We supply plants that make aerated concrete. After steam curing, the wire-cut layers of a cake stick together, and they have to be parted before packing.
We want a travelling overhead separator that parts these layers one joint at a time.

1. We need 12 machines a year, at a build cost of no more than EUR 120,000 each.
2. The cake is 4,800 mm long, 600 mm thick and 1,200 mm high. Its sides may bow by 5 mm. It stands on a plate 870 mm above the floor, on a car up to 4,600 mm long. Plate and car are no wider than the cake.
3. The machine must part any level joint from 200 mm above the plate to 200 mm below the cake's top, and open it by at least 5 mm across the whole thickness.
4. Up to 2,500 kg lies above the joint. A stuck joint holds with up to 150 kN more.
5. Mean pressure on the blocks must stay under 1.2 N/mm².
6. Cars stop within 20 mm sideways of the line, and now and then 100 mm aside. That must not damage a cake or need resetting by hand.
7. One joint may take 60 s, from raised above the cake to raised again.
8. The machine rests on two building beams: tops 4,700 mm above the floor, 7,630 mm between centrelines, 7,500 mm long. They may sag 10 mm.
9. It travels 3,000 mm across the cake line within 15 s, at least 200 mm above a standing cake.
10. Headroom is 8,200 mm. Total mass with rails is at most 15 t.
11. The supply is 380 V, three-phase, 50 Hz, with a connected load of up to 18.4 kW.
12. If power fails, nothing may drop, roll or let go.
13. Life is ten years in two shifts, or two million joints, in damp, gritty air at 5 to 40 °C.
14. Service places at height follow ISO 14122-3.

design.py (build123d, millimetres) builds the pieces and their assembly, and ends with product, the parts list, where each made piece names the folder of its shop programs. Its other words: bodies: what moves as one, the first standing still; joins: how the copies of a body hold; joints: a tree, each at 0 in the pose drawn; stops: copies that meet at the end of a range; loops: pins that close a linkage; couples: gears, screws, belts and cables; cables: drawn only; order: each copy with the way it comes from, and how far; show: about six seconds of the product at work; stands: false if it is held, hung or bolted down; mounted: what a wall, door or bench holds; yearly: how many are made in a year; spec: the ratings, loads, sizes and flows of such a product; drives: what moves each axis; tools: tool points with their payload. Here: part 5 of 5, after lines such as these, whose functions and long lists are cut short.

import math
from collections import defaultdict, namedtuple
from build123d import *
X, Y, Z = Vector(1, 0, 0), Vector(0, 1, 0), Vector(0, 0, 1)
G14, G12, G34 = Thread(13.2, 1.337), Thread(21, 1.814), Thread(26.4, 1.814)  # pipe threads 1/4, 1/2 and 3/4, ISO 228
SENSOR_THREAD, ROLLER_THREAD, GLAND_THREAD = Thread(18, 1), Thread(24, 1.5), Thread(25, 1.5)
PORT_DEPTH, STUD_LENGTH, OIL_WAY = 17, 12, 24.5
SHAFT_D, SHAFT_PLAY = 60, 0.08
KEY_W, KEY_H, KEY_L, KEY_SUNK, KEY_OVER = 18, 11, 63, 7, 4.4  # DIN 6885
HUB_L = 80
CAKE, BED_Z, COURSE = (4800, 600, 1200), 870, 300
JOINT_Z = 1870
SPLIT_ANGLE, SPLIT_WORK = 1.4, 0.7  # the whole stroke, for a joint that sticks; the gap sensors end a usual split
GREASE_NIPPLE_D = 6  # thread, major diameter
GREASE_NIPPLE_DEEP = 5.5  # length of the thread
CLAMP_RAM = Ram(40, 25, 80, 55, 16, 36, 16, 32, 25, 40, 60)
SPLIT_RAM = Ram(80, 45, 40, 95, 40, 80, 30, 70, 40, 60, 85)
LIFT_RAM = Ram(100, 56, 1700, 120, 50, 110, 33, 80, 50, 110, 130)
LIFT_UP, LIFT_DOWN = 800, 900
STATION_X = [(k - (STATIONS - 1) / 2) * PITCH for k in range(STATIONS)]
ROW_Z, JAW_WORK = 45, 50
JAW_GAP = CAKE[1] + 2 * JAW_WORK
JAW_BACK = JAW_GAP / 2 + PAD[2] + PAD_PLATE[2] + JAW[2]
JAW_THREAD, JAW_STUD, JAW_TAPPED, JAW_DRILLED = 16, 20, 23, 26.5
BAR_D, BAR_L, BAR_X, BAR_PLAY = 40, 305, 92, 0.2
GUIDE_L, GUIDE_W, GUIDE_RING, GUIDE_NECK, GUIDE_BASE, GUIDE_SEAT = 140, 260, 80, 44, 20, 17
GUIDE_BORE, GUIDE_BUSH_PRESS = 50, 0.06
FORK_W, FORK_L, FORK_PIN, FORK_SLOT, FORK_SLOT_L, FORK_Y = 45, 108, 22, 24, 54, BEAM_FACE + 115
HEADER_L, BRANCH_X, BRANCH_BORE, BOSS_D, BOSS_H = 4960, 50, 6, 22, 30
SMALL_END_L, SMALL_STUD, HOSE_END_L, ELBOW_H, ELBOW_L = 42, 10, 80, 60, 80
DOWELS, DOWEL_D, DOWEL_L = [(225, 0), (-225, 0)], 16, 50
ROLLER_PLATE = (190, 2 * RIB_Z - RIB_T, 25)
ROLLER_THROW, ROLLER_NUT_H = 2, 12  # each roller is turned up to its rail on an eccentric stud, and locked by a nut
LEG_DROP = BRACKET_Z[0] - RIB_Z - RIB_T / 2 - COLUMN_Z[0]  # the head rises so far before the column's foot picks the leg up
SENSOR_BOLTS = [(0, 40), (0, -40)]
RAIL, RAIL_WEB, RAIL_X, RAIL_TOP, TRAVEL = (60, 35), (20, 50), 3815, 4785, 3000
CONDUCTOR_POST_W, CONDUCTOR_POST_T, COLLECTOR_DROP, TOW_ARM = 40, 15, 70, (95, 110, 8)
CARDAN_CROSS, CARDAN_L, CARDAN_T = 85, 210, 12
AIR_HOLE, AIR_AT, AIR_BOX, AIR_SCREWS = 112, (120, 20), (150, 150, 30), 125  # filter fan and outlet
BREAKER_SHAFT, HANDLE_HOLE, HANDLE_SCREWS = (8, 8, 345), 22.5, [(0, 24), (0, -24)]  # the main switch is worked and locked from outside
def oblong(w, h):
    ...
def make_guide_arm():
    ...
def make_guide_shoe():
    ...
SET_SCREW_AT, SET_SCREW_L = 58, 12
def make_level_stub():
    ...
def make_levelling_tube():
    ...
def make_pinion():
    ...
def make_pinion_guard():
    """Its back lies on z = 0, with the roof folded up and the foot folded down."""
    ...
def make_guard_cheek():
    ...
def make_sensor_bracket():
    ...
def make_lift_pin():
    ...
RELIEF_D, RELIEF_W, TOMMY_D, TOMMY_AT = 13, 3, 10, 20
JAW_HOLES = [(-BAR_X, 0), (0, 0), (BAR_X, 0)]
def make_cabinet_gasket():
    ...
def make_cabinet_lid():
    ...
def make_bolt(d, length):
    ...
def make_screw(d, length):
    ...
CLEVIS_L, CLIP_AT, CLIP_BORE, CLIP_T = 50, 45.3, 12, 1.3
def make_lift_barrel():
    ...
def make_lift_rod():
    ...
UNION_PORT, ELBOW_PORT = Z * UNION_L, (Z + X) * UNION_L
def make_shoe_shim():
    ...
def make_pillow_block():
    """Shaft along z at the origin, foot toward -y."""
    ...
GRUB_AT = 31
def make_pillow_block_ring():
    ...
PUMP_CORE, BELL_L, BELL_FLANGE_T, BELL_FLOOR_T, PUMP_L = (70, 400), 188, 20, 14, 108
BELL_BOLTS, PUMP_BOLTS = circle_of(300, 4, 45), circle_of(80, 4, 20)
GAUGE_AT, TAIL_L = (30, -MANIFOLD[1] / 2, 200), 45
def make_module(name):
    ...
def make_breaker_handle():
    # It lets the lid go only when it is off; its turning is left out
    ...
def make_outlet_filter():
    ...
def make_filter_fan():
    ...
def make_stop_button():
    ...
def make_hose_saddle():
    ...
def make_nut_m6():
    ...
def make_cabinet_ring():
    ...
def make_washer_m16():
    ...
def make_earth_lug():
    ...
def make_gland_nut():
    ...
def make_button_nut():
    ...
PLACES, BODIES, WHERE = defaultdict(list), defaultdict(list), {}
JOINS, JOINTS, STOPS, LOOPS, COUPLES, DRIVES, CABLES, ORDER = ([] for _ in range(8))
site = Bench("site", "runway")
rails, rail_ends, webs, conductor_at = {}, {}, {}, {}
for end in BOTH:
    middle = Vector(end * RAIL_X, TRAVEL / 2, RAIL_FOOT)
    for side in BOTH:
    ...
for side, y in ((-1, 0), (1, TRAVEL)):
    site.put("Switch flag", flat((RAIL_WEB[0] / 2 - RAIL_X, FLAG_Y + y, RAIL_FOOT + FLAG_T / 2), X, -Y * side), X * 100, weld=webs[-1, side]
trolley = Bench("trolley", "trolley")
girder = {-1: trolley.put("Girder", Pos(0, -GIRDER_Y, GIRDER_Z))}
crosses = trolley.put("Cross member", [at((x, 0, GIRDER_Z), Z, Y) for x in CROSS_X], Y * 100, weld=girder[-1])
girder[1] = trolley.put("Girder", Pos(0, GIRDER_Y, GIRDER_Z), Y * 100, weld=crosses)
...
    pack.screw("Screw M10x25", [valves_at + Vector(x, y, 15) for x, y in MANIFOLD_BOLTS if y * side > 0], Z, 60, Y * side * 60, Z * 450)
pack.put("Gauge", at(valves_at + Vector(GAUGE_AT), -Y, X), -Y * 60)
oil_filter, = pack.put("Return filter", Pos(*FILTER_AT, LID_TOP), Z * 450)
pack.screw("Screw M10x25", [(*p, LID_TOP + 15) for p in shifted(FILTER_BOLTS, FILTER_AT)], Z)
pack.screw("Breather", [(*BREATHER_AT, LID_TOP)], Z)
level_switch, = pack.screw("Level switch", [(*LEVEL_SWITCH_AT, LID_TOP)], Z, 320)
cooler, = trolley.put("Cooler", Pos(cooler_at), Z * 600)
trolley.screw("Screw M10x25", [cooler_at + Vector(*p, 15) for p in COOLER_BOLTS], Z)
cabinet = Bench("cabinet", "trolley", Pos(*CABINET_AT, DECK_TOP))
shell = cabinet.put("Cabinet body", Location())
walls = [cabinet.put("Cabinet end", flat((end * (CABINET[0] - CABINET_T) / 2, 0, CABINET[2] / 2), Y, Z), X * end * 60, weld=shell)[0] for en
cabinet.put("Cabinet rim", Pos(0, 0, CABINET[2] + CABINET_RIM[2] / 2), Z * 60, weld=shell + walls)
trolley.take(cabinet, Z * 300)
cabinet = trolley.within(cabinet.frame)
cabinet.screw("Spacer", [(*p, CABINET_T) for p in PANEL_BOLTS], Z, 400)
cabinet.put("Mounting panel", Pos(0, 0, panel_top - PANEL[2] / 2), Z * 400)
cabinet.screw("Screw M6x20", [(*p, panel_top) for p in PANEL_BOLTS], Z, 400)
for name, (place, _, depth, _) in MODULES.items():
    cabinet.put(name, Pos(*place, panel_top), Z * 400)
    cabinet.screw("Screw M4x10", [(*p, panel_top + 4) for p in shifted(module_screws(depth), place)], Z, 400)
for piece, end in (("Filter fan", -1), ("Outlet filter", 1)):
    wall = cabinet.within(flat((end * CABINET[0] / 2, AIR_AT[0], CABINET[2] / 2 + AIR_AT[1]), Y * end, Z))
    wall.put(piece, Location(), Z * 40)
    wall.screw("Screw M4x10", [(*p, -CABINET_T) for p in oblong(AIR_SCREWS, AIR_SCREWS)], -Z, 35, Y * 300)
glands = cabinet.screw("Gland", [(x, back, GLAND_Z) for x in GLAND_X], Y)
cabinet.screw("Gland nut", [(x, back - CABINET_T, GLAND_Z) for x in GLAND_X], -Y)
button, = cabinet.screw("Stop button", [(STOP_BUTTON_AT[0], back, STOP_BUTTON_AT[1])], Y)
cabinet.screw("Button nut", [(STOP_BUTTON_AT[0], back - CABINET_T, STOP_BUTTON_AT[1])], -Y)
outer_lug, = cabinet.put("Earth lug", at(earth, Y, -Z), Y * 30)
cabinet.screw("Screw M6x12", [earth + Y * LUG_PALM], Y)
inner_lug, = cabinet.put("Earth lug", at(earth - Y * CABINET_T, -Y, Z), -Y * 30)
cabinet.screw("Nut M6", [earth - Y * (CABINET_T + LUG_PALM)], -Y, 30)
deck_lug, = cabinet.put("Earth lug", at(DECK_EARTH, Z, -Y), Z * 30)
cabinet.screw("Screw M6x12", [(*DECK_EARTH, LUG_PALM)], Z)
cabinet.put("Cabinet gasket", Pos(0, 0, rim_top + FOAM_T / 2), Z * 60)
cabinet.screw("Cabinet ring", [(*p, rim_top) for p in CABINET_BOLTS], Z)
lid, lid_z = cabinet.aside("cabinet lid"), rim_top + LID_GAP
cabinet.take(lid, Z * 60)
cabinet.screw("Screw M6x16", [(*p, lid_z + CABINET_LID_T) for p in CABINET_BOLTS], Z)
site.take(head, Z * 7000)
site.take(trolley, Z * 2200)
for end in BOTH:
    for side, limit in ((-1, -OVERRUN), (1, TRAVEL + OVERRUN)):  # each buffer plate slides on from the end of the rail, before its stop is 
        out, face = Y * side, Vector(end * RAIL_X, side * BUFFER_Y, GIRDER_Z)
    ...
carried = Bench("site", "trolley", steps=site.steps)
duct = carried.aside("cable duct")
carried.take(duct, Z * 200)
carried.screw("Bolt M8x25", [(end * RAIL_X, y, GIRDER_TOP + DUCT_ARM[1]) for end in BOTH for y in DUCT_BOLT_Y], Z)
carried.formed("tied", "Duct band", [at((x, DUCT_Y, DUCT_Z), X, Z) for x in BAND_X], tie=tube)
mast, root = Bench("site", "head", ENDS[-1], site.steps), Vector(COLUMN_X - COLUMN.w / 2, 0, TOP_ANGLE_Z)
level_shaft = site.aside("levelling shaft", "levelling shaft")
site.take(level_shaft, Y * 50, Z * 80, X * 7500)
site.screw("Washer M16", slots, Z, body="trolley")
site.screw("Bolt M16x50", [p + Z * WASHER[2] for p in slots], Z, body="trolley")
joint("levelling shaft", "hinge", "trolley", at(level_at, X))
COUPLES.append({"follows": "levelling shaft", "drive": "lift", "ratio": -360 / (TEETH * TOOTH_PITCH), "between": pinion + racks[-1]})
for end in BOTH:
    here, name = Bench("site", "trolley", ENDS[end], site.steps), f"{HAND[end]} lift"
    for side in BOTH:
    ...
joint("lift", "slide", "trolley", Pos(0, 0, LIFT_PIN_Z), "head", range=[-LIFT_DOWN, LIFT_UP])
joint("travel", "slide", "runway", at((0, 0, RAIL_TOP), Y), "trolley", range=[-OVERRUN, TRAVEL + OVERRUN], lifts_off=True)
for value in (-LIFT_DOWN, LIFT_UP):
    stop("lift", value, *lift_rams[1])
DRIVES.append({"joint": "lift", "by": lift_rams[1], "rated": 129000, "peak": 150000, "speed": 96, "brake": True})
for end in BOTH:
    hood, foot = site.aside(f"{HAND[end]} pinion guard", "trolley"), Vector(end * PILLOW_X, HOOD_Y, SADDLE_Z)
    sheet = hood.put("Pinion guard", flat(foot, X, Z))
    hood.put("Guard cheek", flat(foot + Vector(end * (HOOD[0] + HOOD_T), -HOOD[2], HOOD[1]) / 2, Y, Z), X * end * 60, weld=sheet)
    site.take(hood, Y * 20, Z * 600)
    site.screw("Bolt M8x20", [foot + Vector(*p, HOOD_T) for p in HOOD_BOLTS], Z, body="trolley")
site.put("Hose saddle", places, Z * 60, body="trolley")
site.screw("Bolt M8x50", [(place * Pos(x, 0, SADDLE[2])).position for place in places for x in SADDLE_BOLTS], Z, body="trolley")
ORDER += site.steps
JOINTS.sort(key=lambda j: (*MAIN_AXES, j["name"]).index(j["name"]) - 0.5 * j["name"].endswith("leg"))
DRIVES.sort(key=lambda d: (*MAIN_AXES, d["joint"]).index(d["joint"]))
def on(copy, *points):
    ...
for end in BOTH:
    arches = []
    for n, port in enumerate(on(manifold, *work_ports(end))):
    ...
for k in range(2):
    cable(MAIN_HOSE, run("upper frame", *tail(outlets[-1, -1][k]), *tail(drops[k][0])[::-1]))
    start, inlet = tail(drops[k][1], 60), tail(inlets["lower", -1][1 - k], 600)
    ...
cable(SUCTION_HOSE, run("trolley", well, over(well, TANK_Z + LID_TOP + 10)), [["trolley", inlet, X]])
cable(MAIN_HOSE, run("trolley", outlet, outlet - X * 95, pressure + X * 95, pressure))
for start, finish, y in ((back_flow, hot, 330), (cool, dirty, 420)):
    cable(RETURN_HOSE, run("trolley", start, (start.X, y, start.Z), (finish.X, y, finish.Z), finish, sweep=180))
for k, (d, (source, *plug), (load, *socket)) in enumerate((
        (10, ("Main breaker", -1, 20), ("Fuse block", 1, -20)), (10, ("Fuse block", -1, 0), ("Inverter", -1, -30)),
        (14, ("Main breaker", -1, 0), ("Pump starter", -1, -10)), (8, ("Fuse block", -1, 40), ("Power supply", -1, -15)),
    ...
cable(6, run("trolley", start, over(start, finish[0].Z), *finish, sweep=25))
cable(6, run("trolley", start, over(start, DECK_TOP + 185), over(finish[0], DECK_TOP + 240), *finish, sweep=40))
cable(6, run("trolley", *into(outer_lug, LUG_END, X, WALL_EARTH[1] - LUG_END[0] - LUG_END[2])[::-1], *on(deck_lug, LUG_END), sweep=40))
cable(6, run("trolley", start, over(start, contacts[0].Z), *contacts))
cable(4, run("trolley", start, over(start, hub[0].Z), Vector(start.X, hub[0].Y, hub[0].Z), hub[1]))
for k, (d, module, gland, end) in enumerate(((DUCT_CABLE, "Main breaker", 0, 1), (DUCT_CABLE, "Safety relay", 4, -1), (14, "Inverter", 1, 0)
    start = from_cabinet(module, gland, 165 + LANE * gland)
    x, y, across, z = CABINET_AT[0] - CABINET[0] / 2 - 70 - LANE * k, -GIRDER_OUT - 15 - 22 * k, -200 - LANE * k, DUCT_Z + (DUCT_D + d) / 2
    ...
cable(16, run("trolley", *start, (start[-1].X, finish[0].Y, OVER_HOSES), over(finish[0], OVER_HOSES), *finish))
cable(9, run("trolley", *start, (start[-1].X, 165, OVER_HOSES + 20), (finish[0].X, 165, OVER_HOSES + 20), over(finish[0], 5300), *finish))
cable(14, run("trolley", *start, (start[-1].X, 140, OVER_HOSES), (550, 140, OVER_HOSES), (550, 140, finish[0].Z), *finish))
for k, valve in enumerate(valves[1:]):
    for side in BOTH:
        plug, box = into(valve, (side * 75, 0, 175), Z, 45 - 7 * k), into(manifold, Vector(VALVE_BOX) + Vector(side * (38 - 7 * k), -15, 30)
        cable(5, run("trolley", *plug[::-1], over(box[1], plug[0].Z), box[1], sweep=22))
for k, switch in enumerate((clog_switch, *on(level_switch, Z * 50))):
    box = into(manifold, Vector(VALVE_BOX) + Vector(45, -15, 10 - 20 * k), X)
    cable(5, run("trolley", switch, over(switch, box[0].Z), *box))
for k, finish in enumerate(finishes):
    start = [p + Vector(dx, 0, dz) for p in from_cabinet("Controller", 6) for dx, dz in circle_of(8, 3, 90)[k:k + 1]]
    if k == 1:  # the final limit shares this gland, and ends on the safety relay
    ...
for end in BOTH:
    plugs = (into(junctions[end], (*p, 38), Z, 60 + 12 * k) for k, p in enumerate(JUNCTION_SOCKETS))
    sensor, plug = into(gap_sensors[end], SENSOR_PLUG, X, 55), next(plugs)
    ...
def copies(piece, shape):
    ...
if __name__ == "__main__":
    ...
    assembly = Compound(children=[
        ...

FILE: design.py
        *copies("Fuse block", make_module("Fuse block")),  # Fuse block
        *copies("Earth block", make_module("Earth block")),  # Earth block

        *copies("Power supply", make_module("Power supply")),  # Power supply
        *copies("Safety relay", make_module("Safety relay")),  # Safety relay
        *copies("Controller", make_module("Controller")),  # Controller
        *copies("Filter fan", make_filter_fan()),  # Filter fan
        *copies("Outlet filter", make_outlet_filter()),  # Outlet filter
        *copies("Gland nut", make_gland_nut()),  # Gland nut
        *copies("Stop button", make_stop_button()),  # Stop button
        *copies("Button nut", make_button_nut()),  # Button nut
        *copies("Earth lug", make_earth_lug()),  # Earth lug
        *copies("Screw M6x12", make_screw(6, 12)),  # Screw M6x12
        *copies("Nut M6", make_nut_m6()),  # Nut M6
        *copies("Cabinet gasket", make_cabinet_gasket()),  # Cabinet gasket
        *copies("Cabinet ring", make_cabinet_ring()),  # Cabinet ring
        *copies("Cabinet lid", make_cabinet_lid()),  # Cabinet lid
        *copies("Breaker handle", make_breaker_handle()),  # Breaker handle
        *copies("Sensor bracket", make_sensor_bracket()),  # Sensor bracket
        *copies("Levelling tube", make_levelling_tube()),  # Levelling tube
        *copies("Level stub", make_level_stub()),  # Level stub
        *copies("Pillow block", make_pillow_block()),  # Pillow block
        *copies("Pillow block ring", make_pillow_block_ring()),  # Pillow block ring
        *copies("Pinion", make_pinion()),  # Pinion
        *copies("Pinion guard", make_pinion_guard()),  # Pinion guard
        *copies("Guard cheek", make_guard_cheek()),  # Guard cheek
        *copies("Washer M16", make_washer_m16()),  # Washer M16
        *copies("Bolt M16x50", make_bolt(16, 50)),  # Bolt M16x50
        *copies("Guide arm", make_guide_arm()),  # Guide arm
        *copies("Shoe shim", make_shoe_shim()),  # Shoe shim
        *copies("Guide shoe", make_guide_shoe()),  # Guide shoe
        *copies("Screw M6x35", make_screw(6, 35)),  # Screw M6x35
        *copies("Bolt M20x45", make_bolt(20, 45)),  # Bolt M20x45
        *copies("Lift barrel", make_lift_barrel()),  # Lift barrel
        *copies("Lift rod", make_lift_rod()),  # Lift rod
        *copies("Lift pin", make_lift_pin()),  # Lift pin
        *copies("Hose saddle", make_hose_saddle()),  # Hose saddle
        *copies("Bolt M8x50", make_bolt(8, 50)),  # Bolt M8x50
    ])

RED, CREAM, ORANGE, DARK, GREY = "#a83a3e paint", "#d9d2bd paint", "#dd8430 paint", "#3c3f44 paint", "#b4b8b8 paint"
OILED = "black steel"
S235, S355, C45, CRMO = "mild steel S235", "structural steel S355", "steel C45", "alloy steel 42CrMo4"
GEARMOTOR = "helical-bevel gearbox 80:1, double shaft 60, with 3 kW 380 V motor and 32 N m spring brake"
PUMP_MOTOR = "three-phase motor 15 kW 380 V 30 A, 1460 rpm, frame 160L, feet and flange"
GEAR_PUMP = "gear pump 45 cm3, 140 bar"
VALVE_STATION = ("valve station, four ISO 4401-05 solenoid valves 24 V 30 W, the lift's proportional (integrated electronics), "
                 "with relief, unloading, reducing, throttle and check valves and pressure switches")
CONDUCTOR_LINES = {"Power": "enclosed conductor rail 4-pole 63 A 400 V, 3.6 m, with end feed, and collector on a floating link",
                   "Signal": "enclosed conductor rail 7-pole 24 V, 3.6 m, with end feed, and twin-brush collector on a floating link"}
WHEEL_BEARING = "sealed spherical roller bearing BS2-2212-2RS, 60 x 110 x 34"
TRACK_ROLLER = "flanged track roller 62 on eccentric M24 x 1.5 stud, sealed taper roller bearings"
ENCODER_SET = "measuring wheel encoder on spring arm, 300 mm a turn, 24 V"
PILLOW_UNIT = "pedestal ball bearing unit, bore 60, locked by a set screw"


def made(material, finish, *names):
    return {name: {"folder": name.lower().replace(" ", "_"), "material": material, "finish": finish} for name in names}


def bought(name, finish, grams, *threads, material="steel"):
    return {"bought": name, "material": material, "finish": finish, "grams": grams, "threads": list(threads)}


def thread(size, length, start=(0, 0, 0), way=-Z, male=True):
    return {"male": male, "d": size[0], "pitch": size[1], "from": start, "to": Vector(start) + way * length}


def cylinder(ram):
    fitted = {CLAMP_RAM: ", floating rod coupler", LIFT_RAM: ", counterbalance valve with pilot tube"}.get(ram, "")
    return f"hydraulic cylinder {ram.bore}/{ram.rod} x {ram.stroke}, spherical bearings for {ram.pin} mm pins{fitted}, polyurethane seals and wiper, 180 bar"


PIECES = {
    **made(S355, OILED, "Runway rail", "Rail end", "Rail web", "Switch flag", "Conductor post", "Guide rail"),
    **made(S355, RED, "Girder", "Girder end", "Cross member", "Carriage side", "Carriage top", "Carriage floor", "Carriage end", "Buffer plate",
           "Portal post", "Portal beam", "Portal gusset", "Portal lug", "Guide cheek", "Guide wall", "Guide post", "Cheek rib", "Drive plate",
           "Drive cheek", "Pillow seat", "Long stub", "Short stub", "Level stub", "Drive tube", "Levelling tube", "Buffer stop", "Striker"),
    **made(S235, RED, "Left deck", "Right deck", "Toe angle", "Outrigger", "Walkway edge", "Walkway plate", "Handrail post", "Handrail",
           "Switch bracket", "Sensor target", "Hose rest", "Hose sill", "Tank stand", "Tank skid", "Cooler stand", "End rail", "Toe board", "End board",
           "Tow arm", "Laser plate", "Pinion guard", "Guard cheek"),
    **made(C45, RED, "Bearing housing", "Coupling hub", "Axle hub"),
    **made(CRMO, "steel", "Wheel", "Drive axle", "Idler axle", "Hinge pin", "Lift pin"),
    **made(C45, OILED, "Pinion", "Rack", "Wheel spacer"),
    **made(S355, CREAM, "Column", "End cap", "Leg cap", "Column foot", "Column flange", "Column seat", "Leg stop", "Sensor bracket", "Right leg",
           "Left leg", "Foot", "Bracket base", "Bracket rib", "Bracket web", "Roller plate", "Guide arm", "Upper beam", "Lower beam", "Plain horn",
           "Pipe horn", "Junction horn", "Sensor horn", "Upper end beam", "Lower end beam", "Crosshead", "Cake guide", "Column cap", "Lift lug",
           "Hanger block", "Hanger stay", "Hanger seat", "Switch plate", "Doubler", "Split lug", "Hinge cheek", "Hinge eye", "Keeper", "Fork",
           "Clamp gusset", "Oil block", "Bulkhead"),
    **made(S235, CREAM, "Header", "Column pipe", "Drop pipe", "Travel target"),
    **made("ductile iron", CREAM, "Jaw guide"),
    **made(C45, "chrome", "Guide bar"),
    **made(S355, "black phosphated steel", "Jaw", "Pad plate", "End pad plate"),
    **made("phosphor bronze", "bronze", "Hinge bush", "Guide shoe"),
    **made("rubber NR", "black rubber", "Pad", "End pad"),
    **made("foam", "black rubber", "Tank gasket", "Cabinet gasket"),
    **made(S235, DARK, "Tank body", "Tank end", "Tank rim", "Tank lid", "Tank lug", "Drain boss", "Motor riser"),
    **made(S235, "black paint", "Hose guard"),
    **made(S235, GREY, "Cable duct", "Duct end", "Duct arm", "Cabinet body", "Cabinet end", "Cabinet rim", "Cabinet lid"),
    **made(S235, "zinc steel", "Mounting panel"),
    **{name: {"bought": name.replace("Bolt", "ISO4017")} for name in PLACES if name.startswith("Bolt M")},
    **{name: {"bought": name.replace("Screw", "ISO4762")} for name in PLACES if name.startswith("Screw M")},
    "Set screw": {"bought": f"ISO4026 M10x{SET_SCREW_L}"},
    "Washer M16": {"bought": "ISO7089 M16"},
    **{name: {"bought": name.replace("Nut", "ISO4032")} for name in PLACES if name.startswith("Nut M")},
    "Spring pin": bought(f"heavy slotted spring pin {DOWEL_D} x {DOWEL_L}", "black steel", 46, material="spring steel"),
    "Guide bush": bought(f"graphite-plugged bronze guide bush {BAR_D} x {GUIDE_BORE} x {GUIDE_L} with a wiper in each end", "bronze", 760, material="bronze"),
    "Thrust washer": bought("graphite-plugged bronze thrust washer 40 x 70 x 5", "bronze", 100, material="bronze"),
    "Grease nipple": bought("grease nipple M6, DIN 71412 A, straight", "zinc steel", 3.1, thread((GREASE_NIPPLE_D, 1), GREASE_NIPPLE_DEEP),
                            material="zinc steel"),
    "Shoe shim": bought("shim pack 25 x 140, leaves of 0.1 to 1 mm", "stainless steel", 75),
    "Key": bought(f"parallel key DIN6885 A {KEY_W} x {KEY_H} x {KEY_L}, steel C45", "bright steel", 92),
    "Clevis pin": bought(f"grooved clevis pin 16 x {CLEVIS_L}, zinc-plated", "zinc steel", 95),
    "Retaining clip": {"bought": f"DIN6799 {CLIP_BORE}"},
    "Spacer": bought("spacer sleeve 16 x 6.6 x 8", "zinc steel", 10),
    "Tank ring": bought("spacer ring 20 x 11 x 4", "zinc steel", 7),
    "Cabinet ring": bought("spacer ring 12 x 6.6 x 4", "zinc steel", 2.5),
    "Earth lug": bought("earth cable lug 10 mm2 for M6", "tin", 4, material="copper"),
    "Hose saddle": bought("saddle clamp for four DN19 hoses", "black plastic", 90, material="PP"),
    "Suction bush": bought("tank bush for a DN38 suction hose", "black rubber", 35, material="rubber NBR"),
    "Duct band": {**bought("stainless cable tie 12 x 600", "stainless steel", 40), "flexible": True},
    "Clamp barrel": bought(cylinder(CLAMP_RAM), ORANGE, 2700),
    "Clamp rod": bought(cylinder(CLAMP_RAM), "chrome", 2000, thread((JAW_THREAD, 2), JAW_STUD, (0, 0, FORK_Y - JAW_BACK), Z)),
    "Split barrel": bought(cylinder(SPLIT_RAM), ORANGE, 9000),
    "Split rod": bought(cylinder(SPLIT_RAM), "chrome", 6900),
    "Lift barrel": bought(cylinder(LIFT_RAM), ORANGE, 69600),
    "Lift rod": bought(cylinder(LIFT_RAM), "chrome", 56000),
    "Small hose end": bought("crimped hose fitting DN6, G1/4 male swivel with NBR seal", "zinc steel", 75, thread(G14, SMALL_STUD)),
    "Split hose end": bought("crimped hose fitting DN10, G3/4 male swivel with NBR seal", "zinc steel", 280, thread(G34, STUD_LENGTH)),
    "Hose end": bought("crimped hose fitting DN19, G3/4 male swivel with NBR seal", "zinc steel", 380, thread(G34, STUD_LENGTH)),
    "Hose elbow": bought("crimped hose elbow DN19, G3/4 male swivel with NBR seal", "zinc steel", 480, thread(G34, STUD_LENGTH)),
    "Plug": bought("port plug G3/4 with NBR seal, 400 bar", "zinc steel", 75, thread(G34, STUD_LENGTH)),
    "Pipe union": bought("cutting-ring union 28L to G3/4 female, 160 bar", "zinc steel", 260, thread(G34, PORT_DEPTH, UNION_PORT, male=False)),
    "Pipe elbow": bought("cutting-ring elbow 28L to G3/4 female, 160 bar", "zinc steel", 420, thread(G34, PORT_DEPTH, ELBOW_PORT, -X, False)),
    "Branch boss": bought("weld-on port boss G1/4 for 28 mm tube, 250 bar", CREAM, 40, thread(G14, SMALL_STUD + 3, (0, 0, BOSS_H), male=False), material=S235),
    **{f"{kind} clamp {half}": bought(f"{kind.lower()} pipe clamp DIN3015 for 28 mm, {half}", CREAM, 100, material="aluminium")
       for kind in ("Twin", "Single") for half in ("base", "cap")},
    "Roller stud": bought(TRACK_ROLLER, "blackened steel", 530, thread(ROLLER_THREAD, ROLLER_NUT_H + 8, (0, 0, 5 - ROLLER_PLATE[2]))),
    "Roller nut": bought("thin hexagon nut M24 x 1.5", "zinc steel", 60, thread(ROLLER_THREAD, ROLLER_NUT_H, way=Z, male=False)),
    "Roller": bought(TRACK_ROLLER, "steel", 900),
    "Buffer": bought("rubber crane buffer 90 x 130 on M16 stud, 800 J", "black rubber", 1200, thread((16, 2), 25)),
    "Bearing inner ring": bought(WHEEL_BEARING, "bright steel", 450),
    "Bearing outer ring": bought(WHEEL_BEARING, "bright steel", 850),
    "Lip seal": bought("shaft seal DIN3760 80 x 100 x 10", "black rubber", 35, material="rubber NBR"),
    "Sealing cap": bought("sealing end cap 100 x 10", "black rubber", 50, material="rubber NBR"),
    "Universal joint": bought("universal joint, flange 150, keyed bore 60, 2500 N m", RED, 8500,
                              thread((10, 1.5), 11, (45, 0, CARDAN_L - HUB_L + SET_SCREW_AT), -X, False)),
    "Slip joint": bought("universal joint, flange 150, slip yoke with involute spline 46 x module 1.25, 2500 N m", RED, 8500),
    "Gearbox": bought(GEARMOTOR, DARK, 42000, material="cast iron"),
    "Gearbox output": bought(GEARMOTOR, "steel", 17000),
    "Gearbox input": bought(GEARMOTOR, "steel", 2000),
    "Travel motor": bought(GEARMOTOR, DARK, 21000, material="aluminium"),
    "Travel rotor": bought(GEARMOTOR, "steel", 9000),
    "Travel brake": bought(GEARMOTOR, "steel", 4500),
    "Travel cowl": bought(GEARMOTOR, "#565c66 paint", 1500),
    "Pillow block": bought(PILLOW_UNIT, RED, 4025, material="cast iron"),
    "Pillow block ring": bought(PILLOW_UNIT, "bright steel", 675, thread((10, 1.5), 7.8, (0, SHAFT_D / 2, GRUB_AT), Y, False)),
    "Pump motor": bought(PUMP_MOTOR, DARK, 72000, material="aluminium"),
    "Pump rotor": bought(PUMP_MOTOR, "steel", 36000),
    "Bell housing": bought("bell housing 350 x 188 for a group 3 gear pump", DARK, 7000,
                           *[thread((16, 2), BELL_FLANGE_T, (*p, 0), male=False) for p in BELL_BOLTS],
                           *[thread((10, 1.5), BELL_FLOOR_T, (*p, -BELL_L), Z, False) for p in PUMP_BOLTS], material="aluminium"),
    "Pump": bought(GEAR_PUMP, "#35557f paint", 14000, material="cast iron"),
    "Pump shaft": bought(GEAR_PUMP, "steel", 1200),
    "Pump coupling": bought("claw coupling 80, keyed bores 42 and 22", "steel", 3200),
    "Manifold": bought(VALVE_STATION, DARK, 95000, thread(G14, 16, GAUGE_AT, Y, False)),
    "Valve": bought(VALVE_STATION, DARK, 10000),
    "Gauge": bought("back entry pressure gauge 63, 250 bar, G1/4", "white paint", 220, thread(G14, STUD_LENGTH)),
    "Return filter": bought("tank-top return filter 160 l/min, 10 micron, with clogging switch", DARK, 2500, material="aluminium"),
    "Breather": bought("filler breather G1/2", "black plastic", 150, thread(G12, STUD_LENGTH), material="PA6"),
    "Level switch": bought("oil level and temperature switch 24 V, M18 x 1", "brass", 300, thread(SENSOR_THREAD, STUD_LENGTH), material="brass"),
    "Cooler": bought("air-blast oil cooler 4 kW, 140 l/min, with bypass valve and fan 380 V 120 W", "#d98a55 paint", 22000, material="aluminium"),
    "Main breaker": bought("circuit breaker 3-pole 50 A 400 V with rotary drive and shaft", "grey plastic", 1200, material="PA6 V0"),
    "Breaker handle": bought("door-coupling main switch handle, padlockable, IP65", "red plastic", 140,
                             *[thread((4, 0.7), 10, (*p, 0), Z, False) for p in HANDLE_SCREWS], material="PA6 V0"),
    "Fuse block": bought("fuse block 400 V with fuses 3 x 16 A, 3 x 2 A and 3 x 1 A", "grey plastic", 550, material="PA6 V0"),
    "Earth block": bought("protective earth terminal block 10 mm2, ten ways", "green plastic", 200, material="PA6 V0"),
    "Inverter": bought("frequency inverter 4 kW 380 V 9.5 A with safe torque off", "dark grey plastic", 1900, material="PC-ABS V0"),
    "Pump starter": bought("motor starter 15 kW 32 A with overload trip and two contactors, coils 24 V", "grey plastic", 1100, material="PA6 V0"),
    "Power supply": bought("power supply 380 V to 24 V 10 A, output protected", "aluminium", 1000, material="aluminium"),
    "Safety relay": bought("two-channel safety relay 24 V", "yellow plastic", 350, material="PA6 V0"),
    "Controller": bought("PLC 24 V, 24 inputs, 16 outputs 2 A, counter and analogue inputs, analogue output", "dark grey plastic", 600, material="PC-ABS V0"),
    **{name: bought(sold, "grey plastic", grams, *[thread((4, 0.7), 12, (*p, 0), Z, False) for p in oblong(AIR_SCREWS, AIR_SCREWS)], material="ABS V0")
       for name, sold, grams in (("Filter fan", "filter fan 24 V 6 W, 60 m3/h, IP54", 450), ("Outlet filter", "outlet filter 150, IP54", 200))},
    "Gland": bought("cable gland M25 x 1.5 with sealing insert to suit", "black plastic", 25, thread(GLAND_THREAD, 10), material="PA6"),
    "Gland nut": bought("gland lock nut M25 x 1.5", "brass", 12, thread(GLAND_THREAD, 5, way=Z, male=False), material="brass"),
    "Stop button": bought("emergency stop button 22 mm, 2 NC", "red plastic", 70, thread((22, 1), 14), material="PA6"),
    "Button nut": bought("panel nut M22 x 1", "black plastic", 3, thread((22, 1), 6, way=Z, male=False), material="PA6"),
    "Proximity switch": bought("inductive proximity switch M18 x 1, 12 mm, 24 V", "nickel", 70, thread(SENSOR_THREAD, 20), material="brass"),
    "Photo switch": bought("diffuse photoelectric switch M18 x 1, 24 V", "black paint", 70, thread(SENSOR_THREAD, 20), material="brass"),
    "Cake switch": bought("diffuse photoelectric switch M18 x 1, short barrel, range 400 mm, 24 V", "black paint", 45, thread(SENSOR_THREAD, 20), material="brass"),
    "Distance sensor": bought("laser distance sensor 0.05 to 10 m, 24 V, 4-20 mA, in foot housing", "#dcdad0 paint", 450, material="aluminium"),
    "Socket": bought("keyed heavy-duty connector 63 A 400 V, in surface housing", "aluminium", 450, material="aluminium"),
    "Signal socket": bought("keyed heavy-duty connector 10-pole 24 V, in surface housing", "aluminium", 450, material="aluminium"),
    **{f"{kind} rail": bought(sold, "grey plastic", 6500, material="PVC") for kind, sold in CONDUCTOR_LINES.items()},
    **{f"{kind} collector": bought(sold, "grey plastic", 900, *[thread((6, 1), 12, (*p, -COLLECTOR_DROP), Z, False) for p in SENSOR_BOLTS], material="PA6 V0")
       for kind, sold in CONDUCTOR_LINES.items()},
    "Junction box": bought("M12 sensor junction box 24 V", "black plastic", 150, material="PA6"),
    "Encoder": bought(ENCODER_SET, "aluminium", 1400, material="aluminium"),
    "Encoder wheel": bought(ENCODER_SET, "black rubber", 150, material="aluminium"),
}
PIECES["Guide bar"]["threads"] = [thread((JAW_THREAD, 2), JAW_STUD - RELIEF_W, (0, 0, -RELIEF_W))]
PIECES["Jaw"]["threads"] = [thread((JAW_THREAD, 2), JAW_TAPPED, (*p, 0), male=False) for p in JAW_HOLES]


def clamps(stroke):
    return {name: stroke for name in pads}


def lowered(depth):
    """The feet stay on the floor while the head goes down, or up to where it picks the legs up."""
    return {"lift": -depth, "left leg": depth, "right leg": depth}


product = {
    "name": "Travelling hydraulic separator for aerated concrete",
    "yearly": 12,
    "pieces": PIECES,
    "bodies": dict(BODIES),
    "joins": JOINS,
    "joints": JOINTS,
    "stops": STOPS,
    "loops": LOOPS,
    "couples": COUPLES,
    "drives": DRIVES,
    "tools": [{"on": pads[f"upper front clamp {len(STATION_X) // 2}"], "at": [0, -JAW_GAP / 2, JOINT_Z + ROW_Z], "payload_kg": 2500}],
    # Supply rails
    #   380 V, three phase, 40 A: socket on the runway -> right conductor rail -> 4 x 10 mm2 along the duct -> main breaker 50 A.
    #     Fuses 16 A -> inverter 9.5 A (14 A peak) -> screened 7 x 1.5 mm2 -> travel motor 6.6 A, and from its relay the brake coil 0.2 A.
    #     Pump starter 32 A -> 4 x 6 mm2 -> pump motor 30 A. Fuses 1 A -> its auxiliary poles -> 4 x 0.75 mm2 -> cooler fan 0.4 A.
    #   Earth: the supply's fourth core -> earth block -> inverter, power supply, a core of each motor cable, and lugs on lid, wall and deck.
    #   24 V, 10 A: fuses 2 A -> power supply -> safety relay, PLC and the cabinet's filter fan.
    #     PLC outputs, 2 A each -> 25 x 0.75 mm2 -> box on the valve station -> solenoids of 1.25 A, four at once at most.
    #     Its screened pair takes the PLC's analogue output to the amplifier on the lift's valve, which ramps the head down to creep speed.
    #     The same cable brings the pressure, clogging and level switches to PLC inputs. One output works the starter's coils.
    #     The travel's laser (analogue input) places the trolley, and its slow switch (input) checks it; each has an M12 lead.
    #;
    #   Stop: the cabinet's button, the travel's final limit, and through the left conductor rail the desk's button and the fence's gates ->
    #     safety relay, two channels -> both pump contactors, the inverter's safe torque off and the solenoids' 24 V.
    #     Brake, counterbalance and check valves then hold. Lift and travel run only with the clamps open: no layer is carried off its stack.
    #   Oil, 62 l/min at 120 bar: tank -> pump -> valves -> lift, split and clamps (reduced to 80 bar) -> cooler -> filter -> tank.
    "cables": CABLES,
    "order": ORDER,
    "show": [
        {"move": lowered(-LEG_DROP), "seconds": 0.5},
        {"move": {"lift": LIFT_UP}, "seconds": 0.4},
        {"move": {"travel": TRAVEL / 2}, "seconds": 1.1},
        {"move": {"lift": LEG_DROP}, "seconds": 0.4},
        {"move": lowered(JOINT_Z - BED_Z - COURSE), "seconds": 1},
        {"move": clamps(JAW_WORK), "seconds": 0.5},
        {"move": {"split": SPLIT_WORK}, "seconds": 0.5},
        {"move": {"split": 0}, "seconds": 0.4},
        {"move": clamps(0), "seconds": 0.5},
        {"move": lowered(-LEG_DROP), "seconds": 1},
        {"move": {"lift": LIFT_UP}, "seconds": 0.4},
    ],
    "stands": False,
    "mounted": sum(webs.values(), []),
    "spec": {"grams": 11_500_000,
             "volts": 380, "watts": 18_400,
             "loads": [{"in": "Column pipe-1", "bar": 140}, {"in": "Header-1", "bar": 95}],  # relief settings; the tank is vented
             "flows": [{"of": "oil", "bar": 120, "in": on(risers[1, 1][0], (ELBOW_L - 2, 0, ELBOW_H))[0],
                        "out": on(risers[1, -1][0], Z * (HOSE_END_L - 2))[0], "bore": 14}]},
}
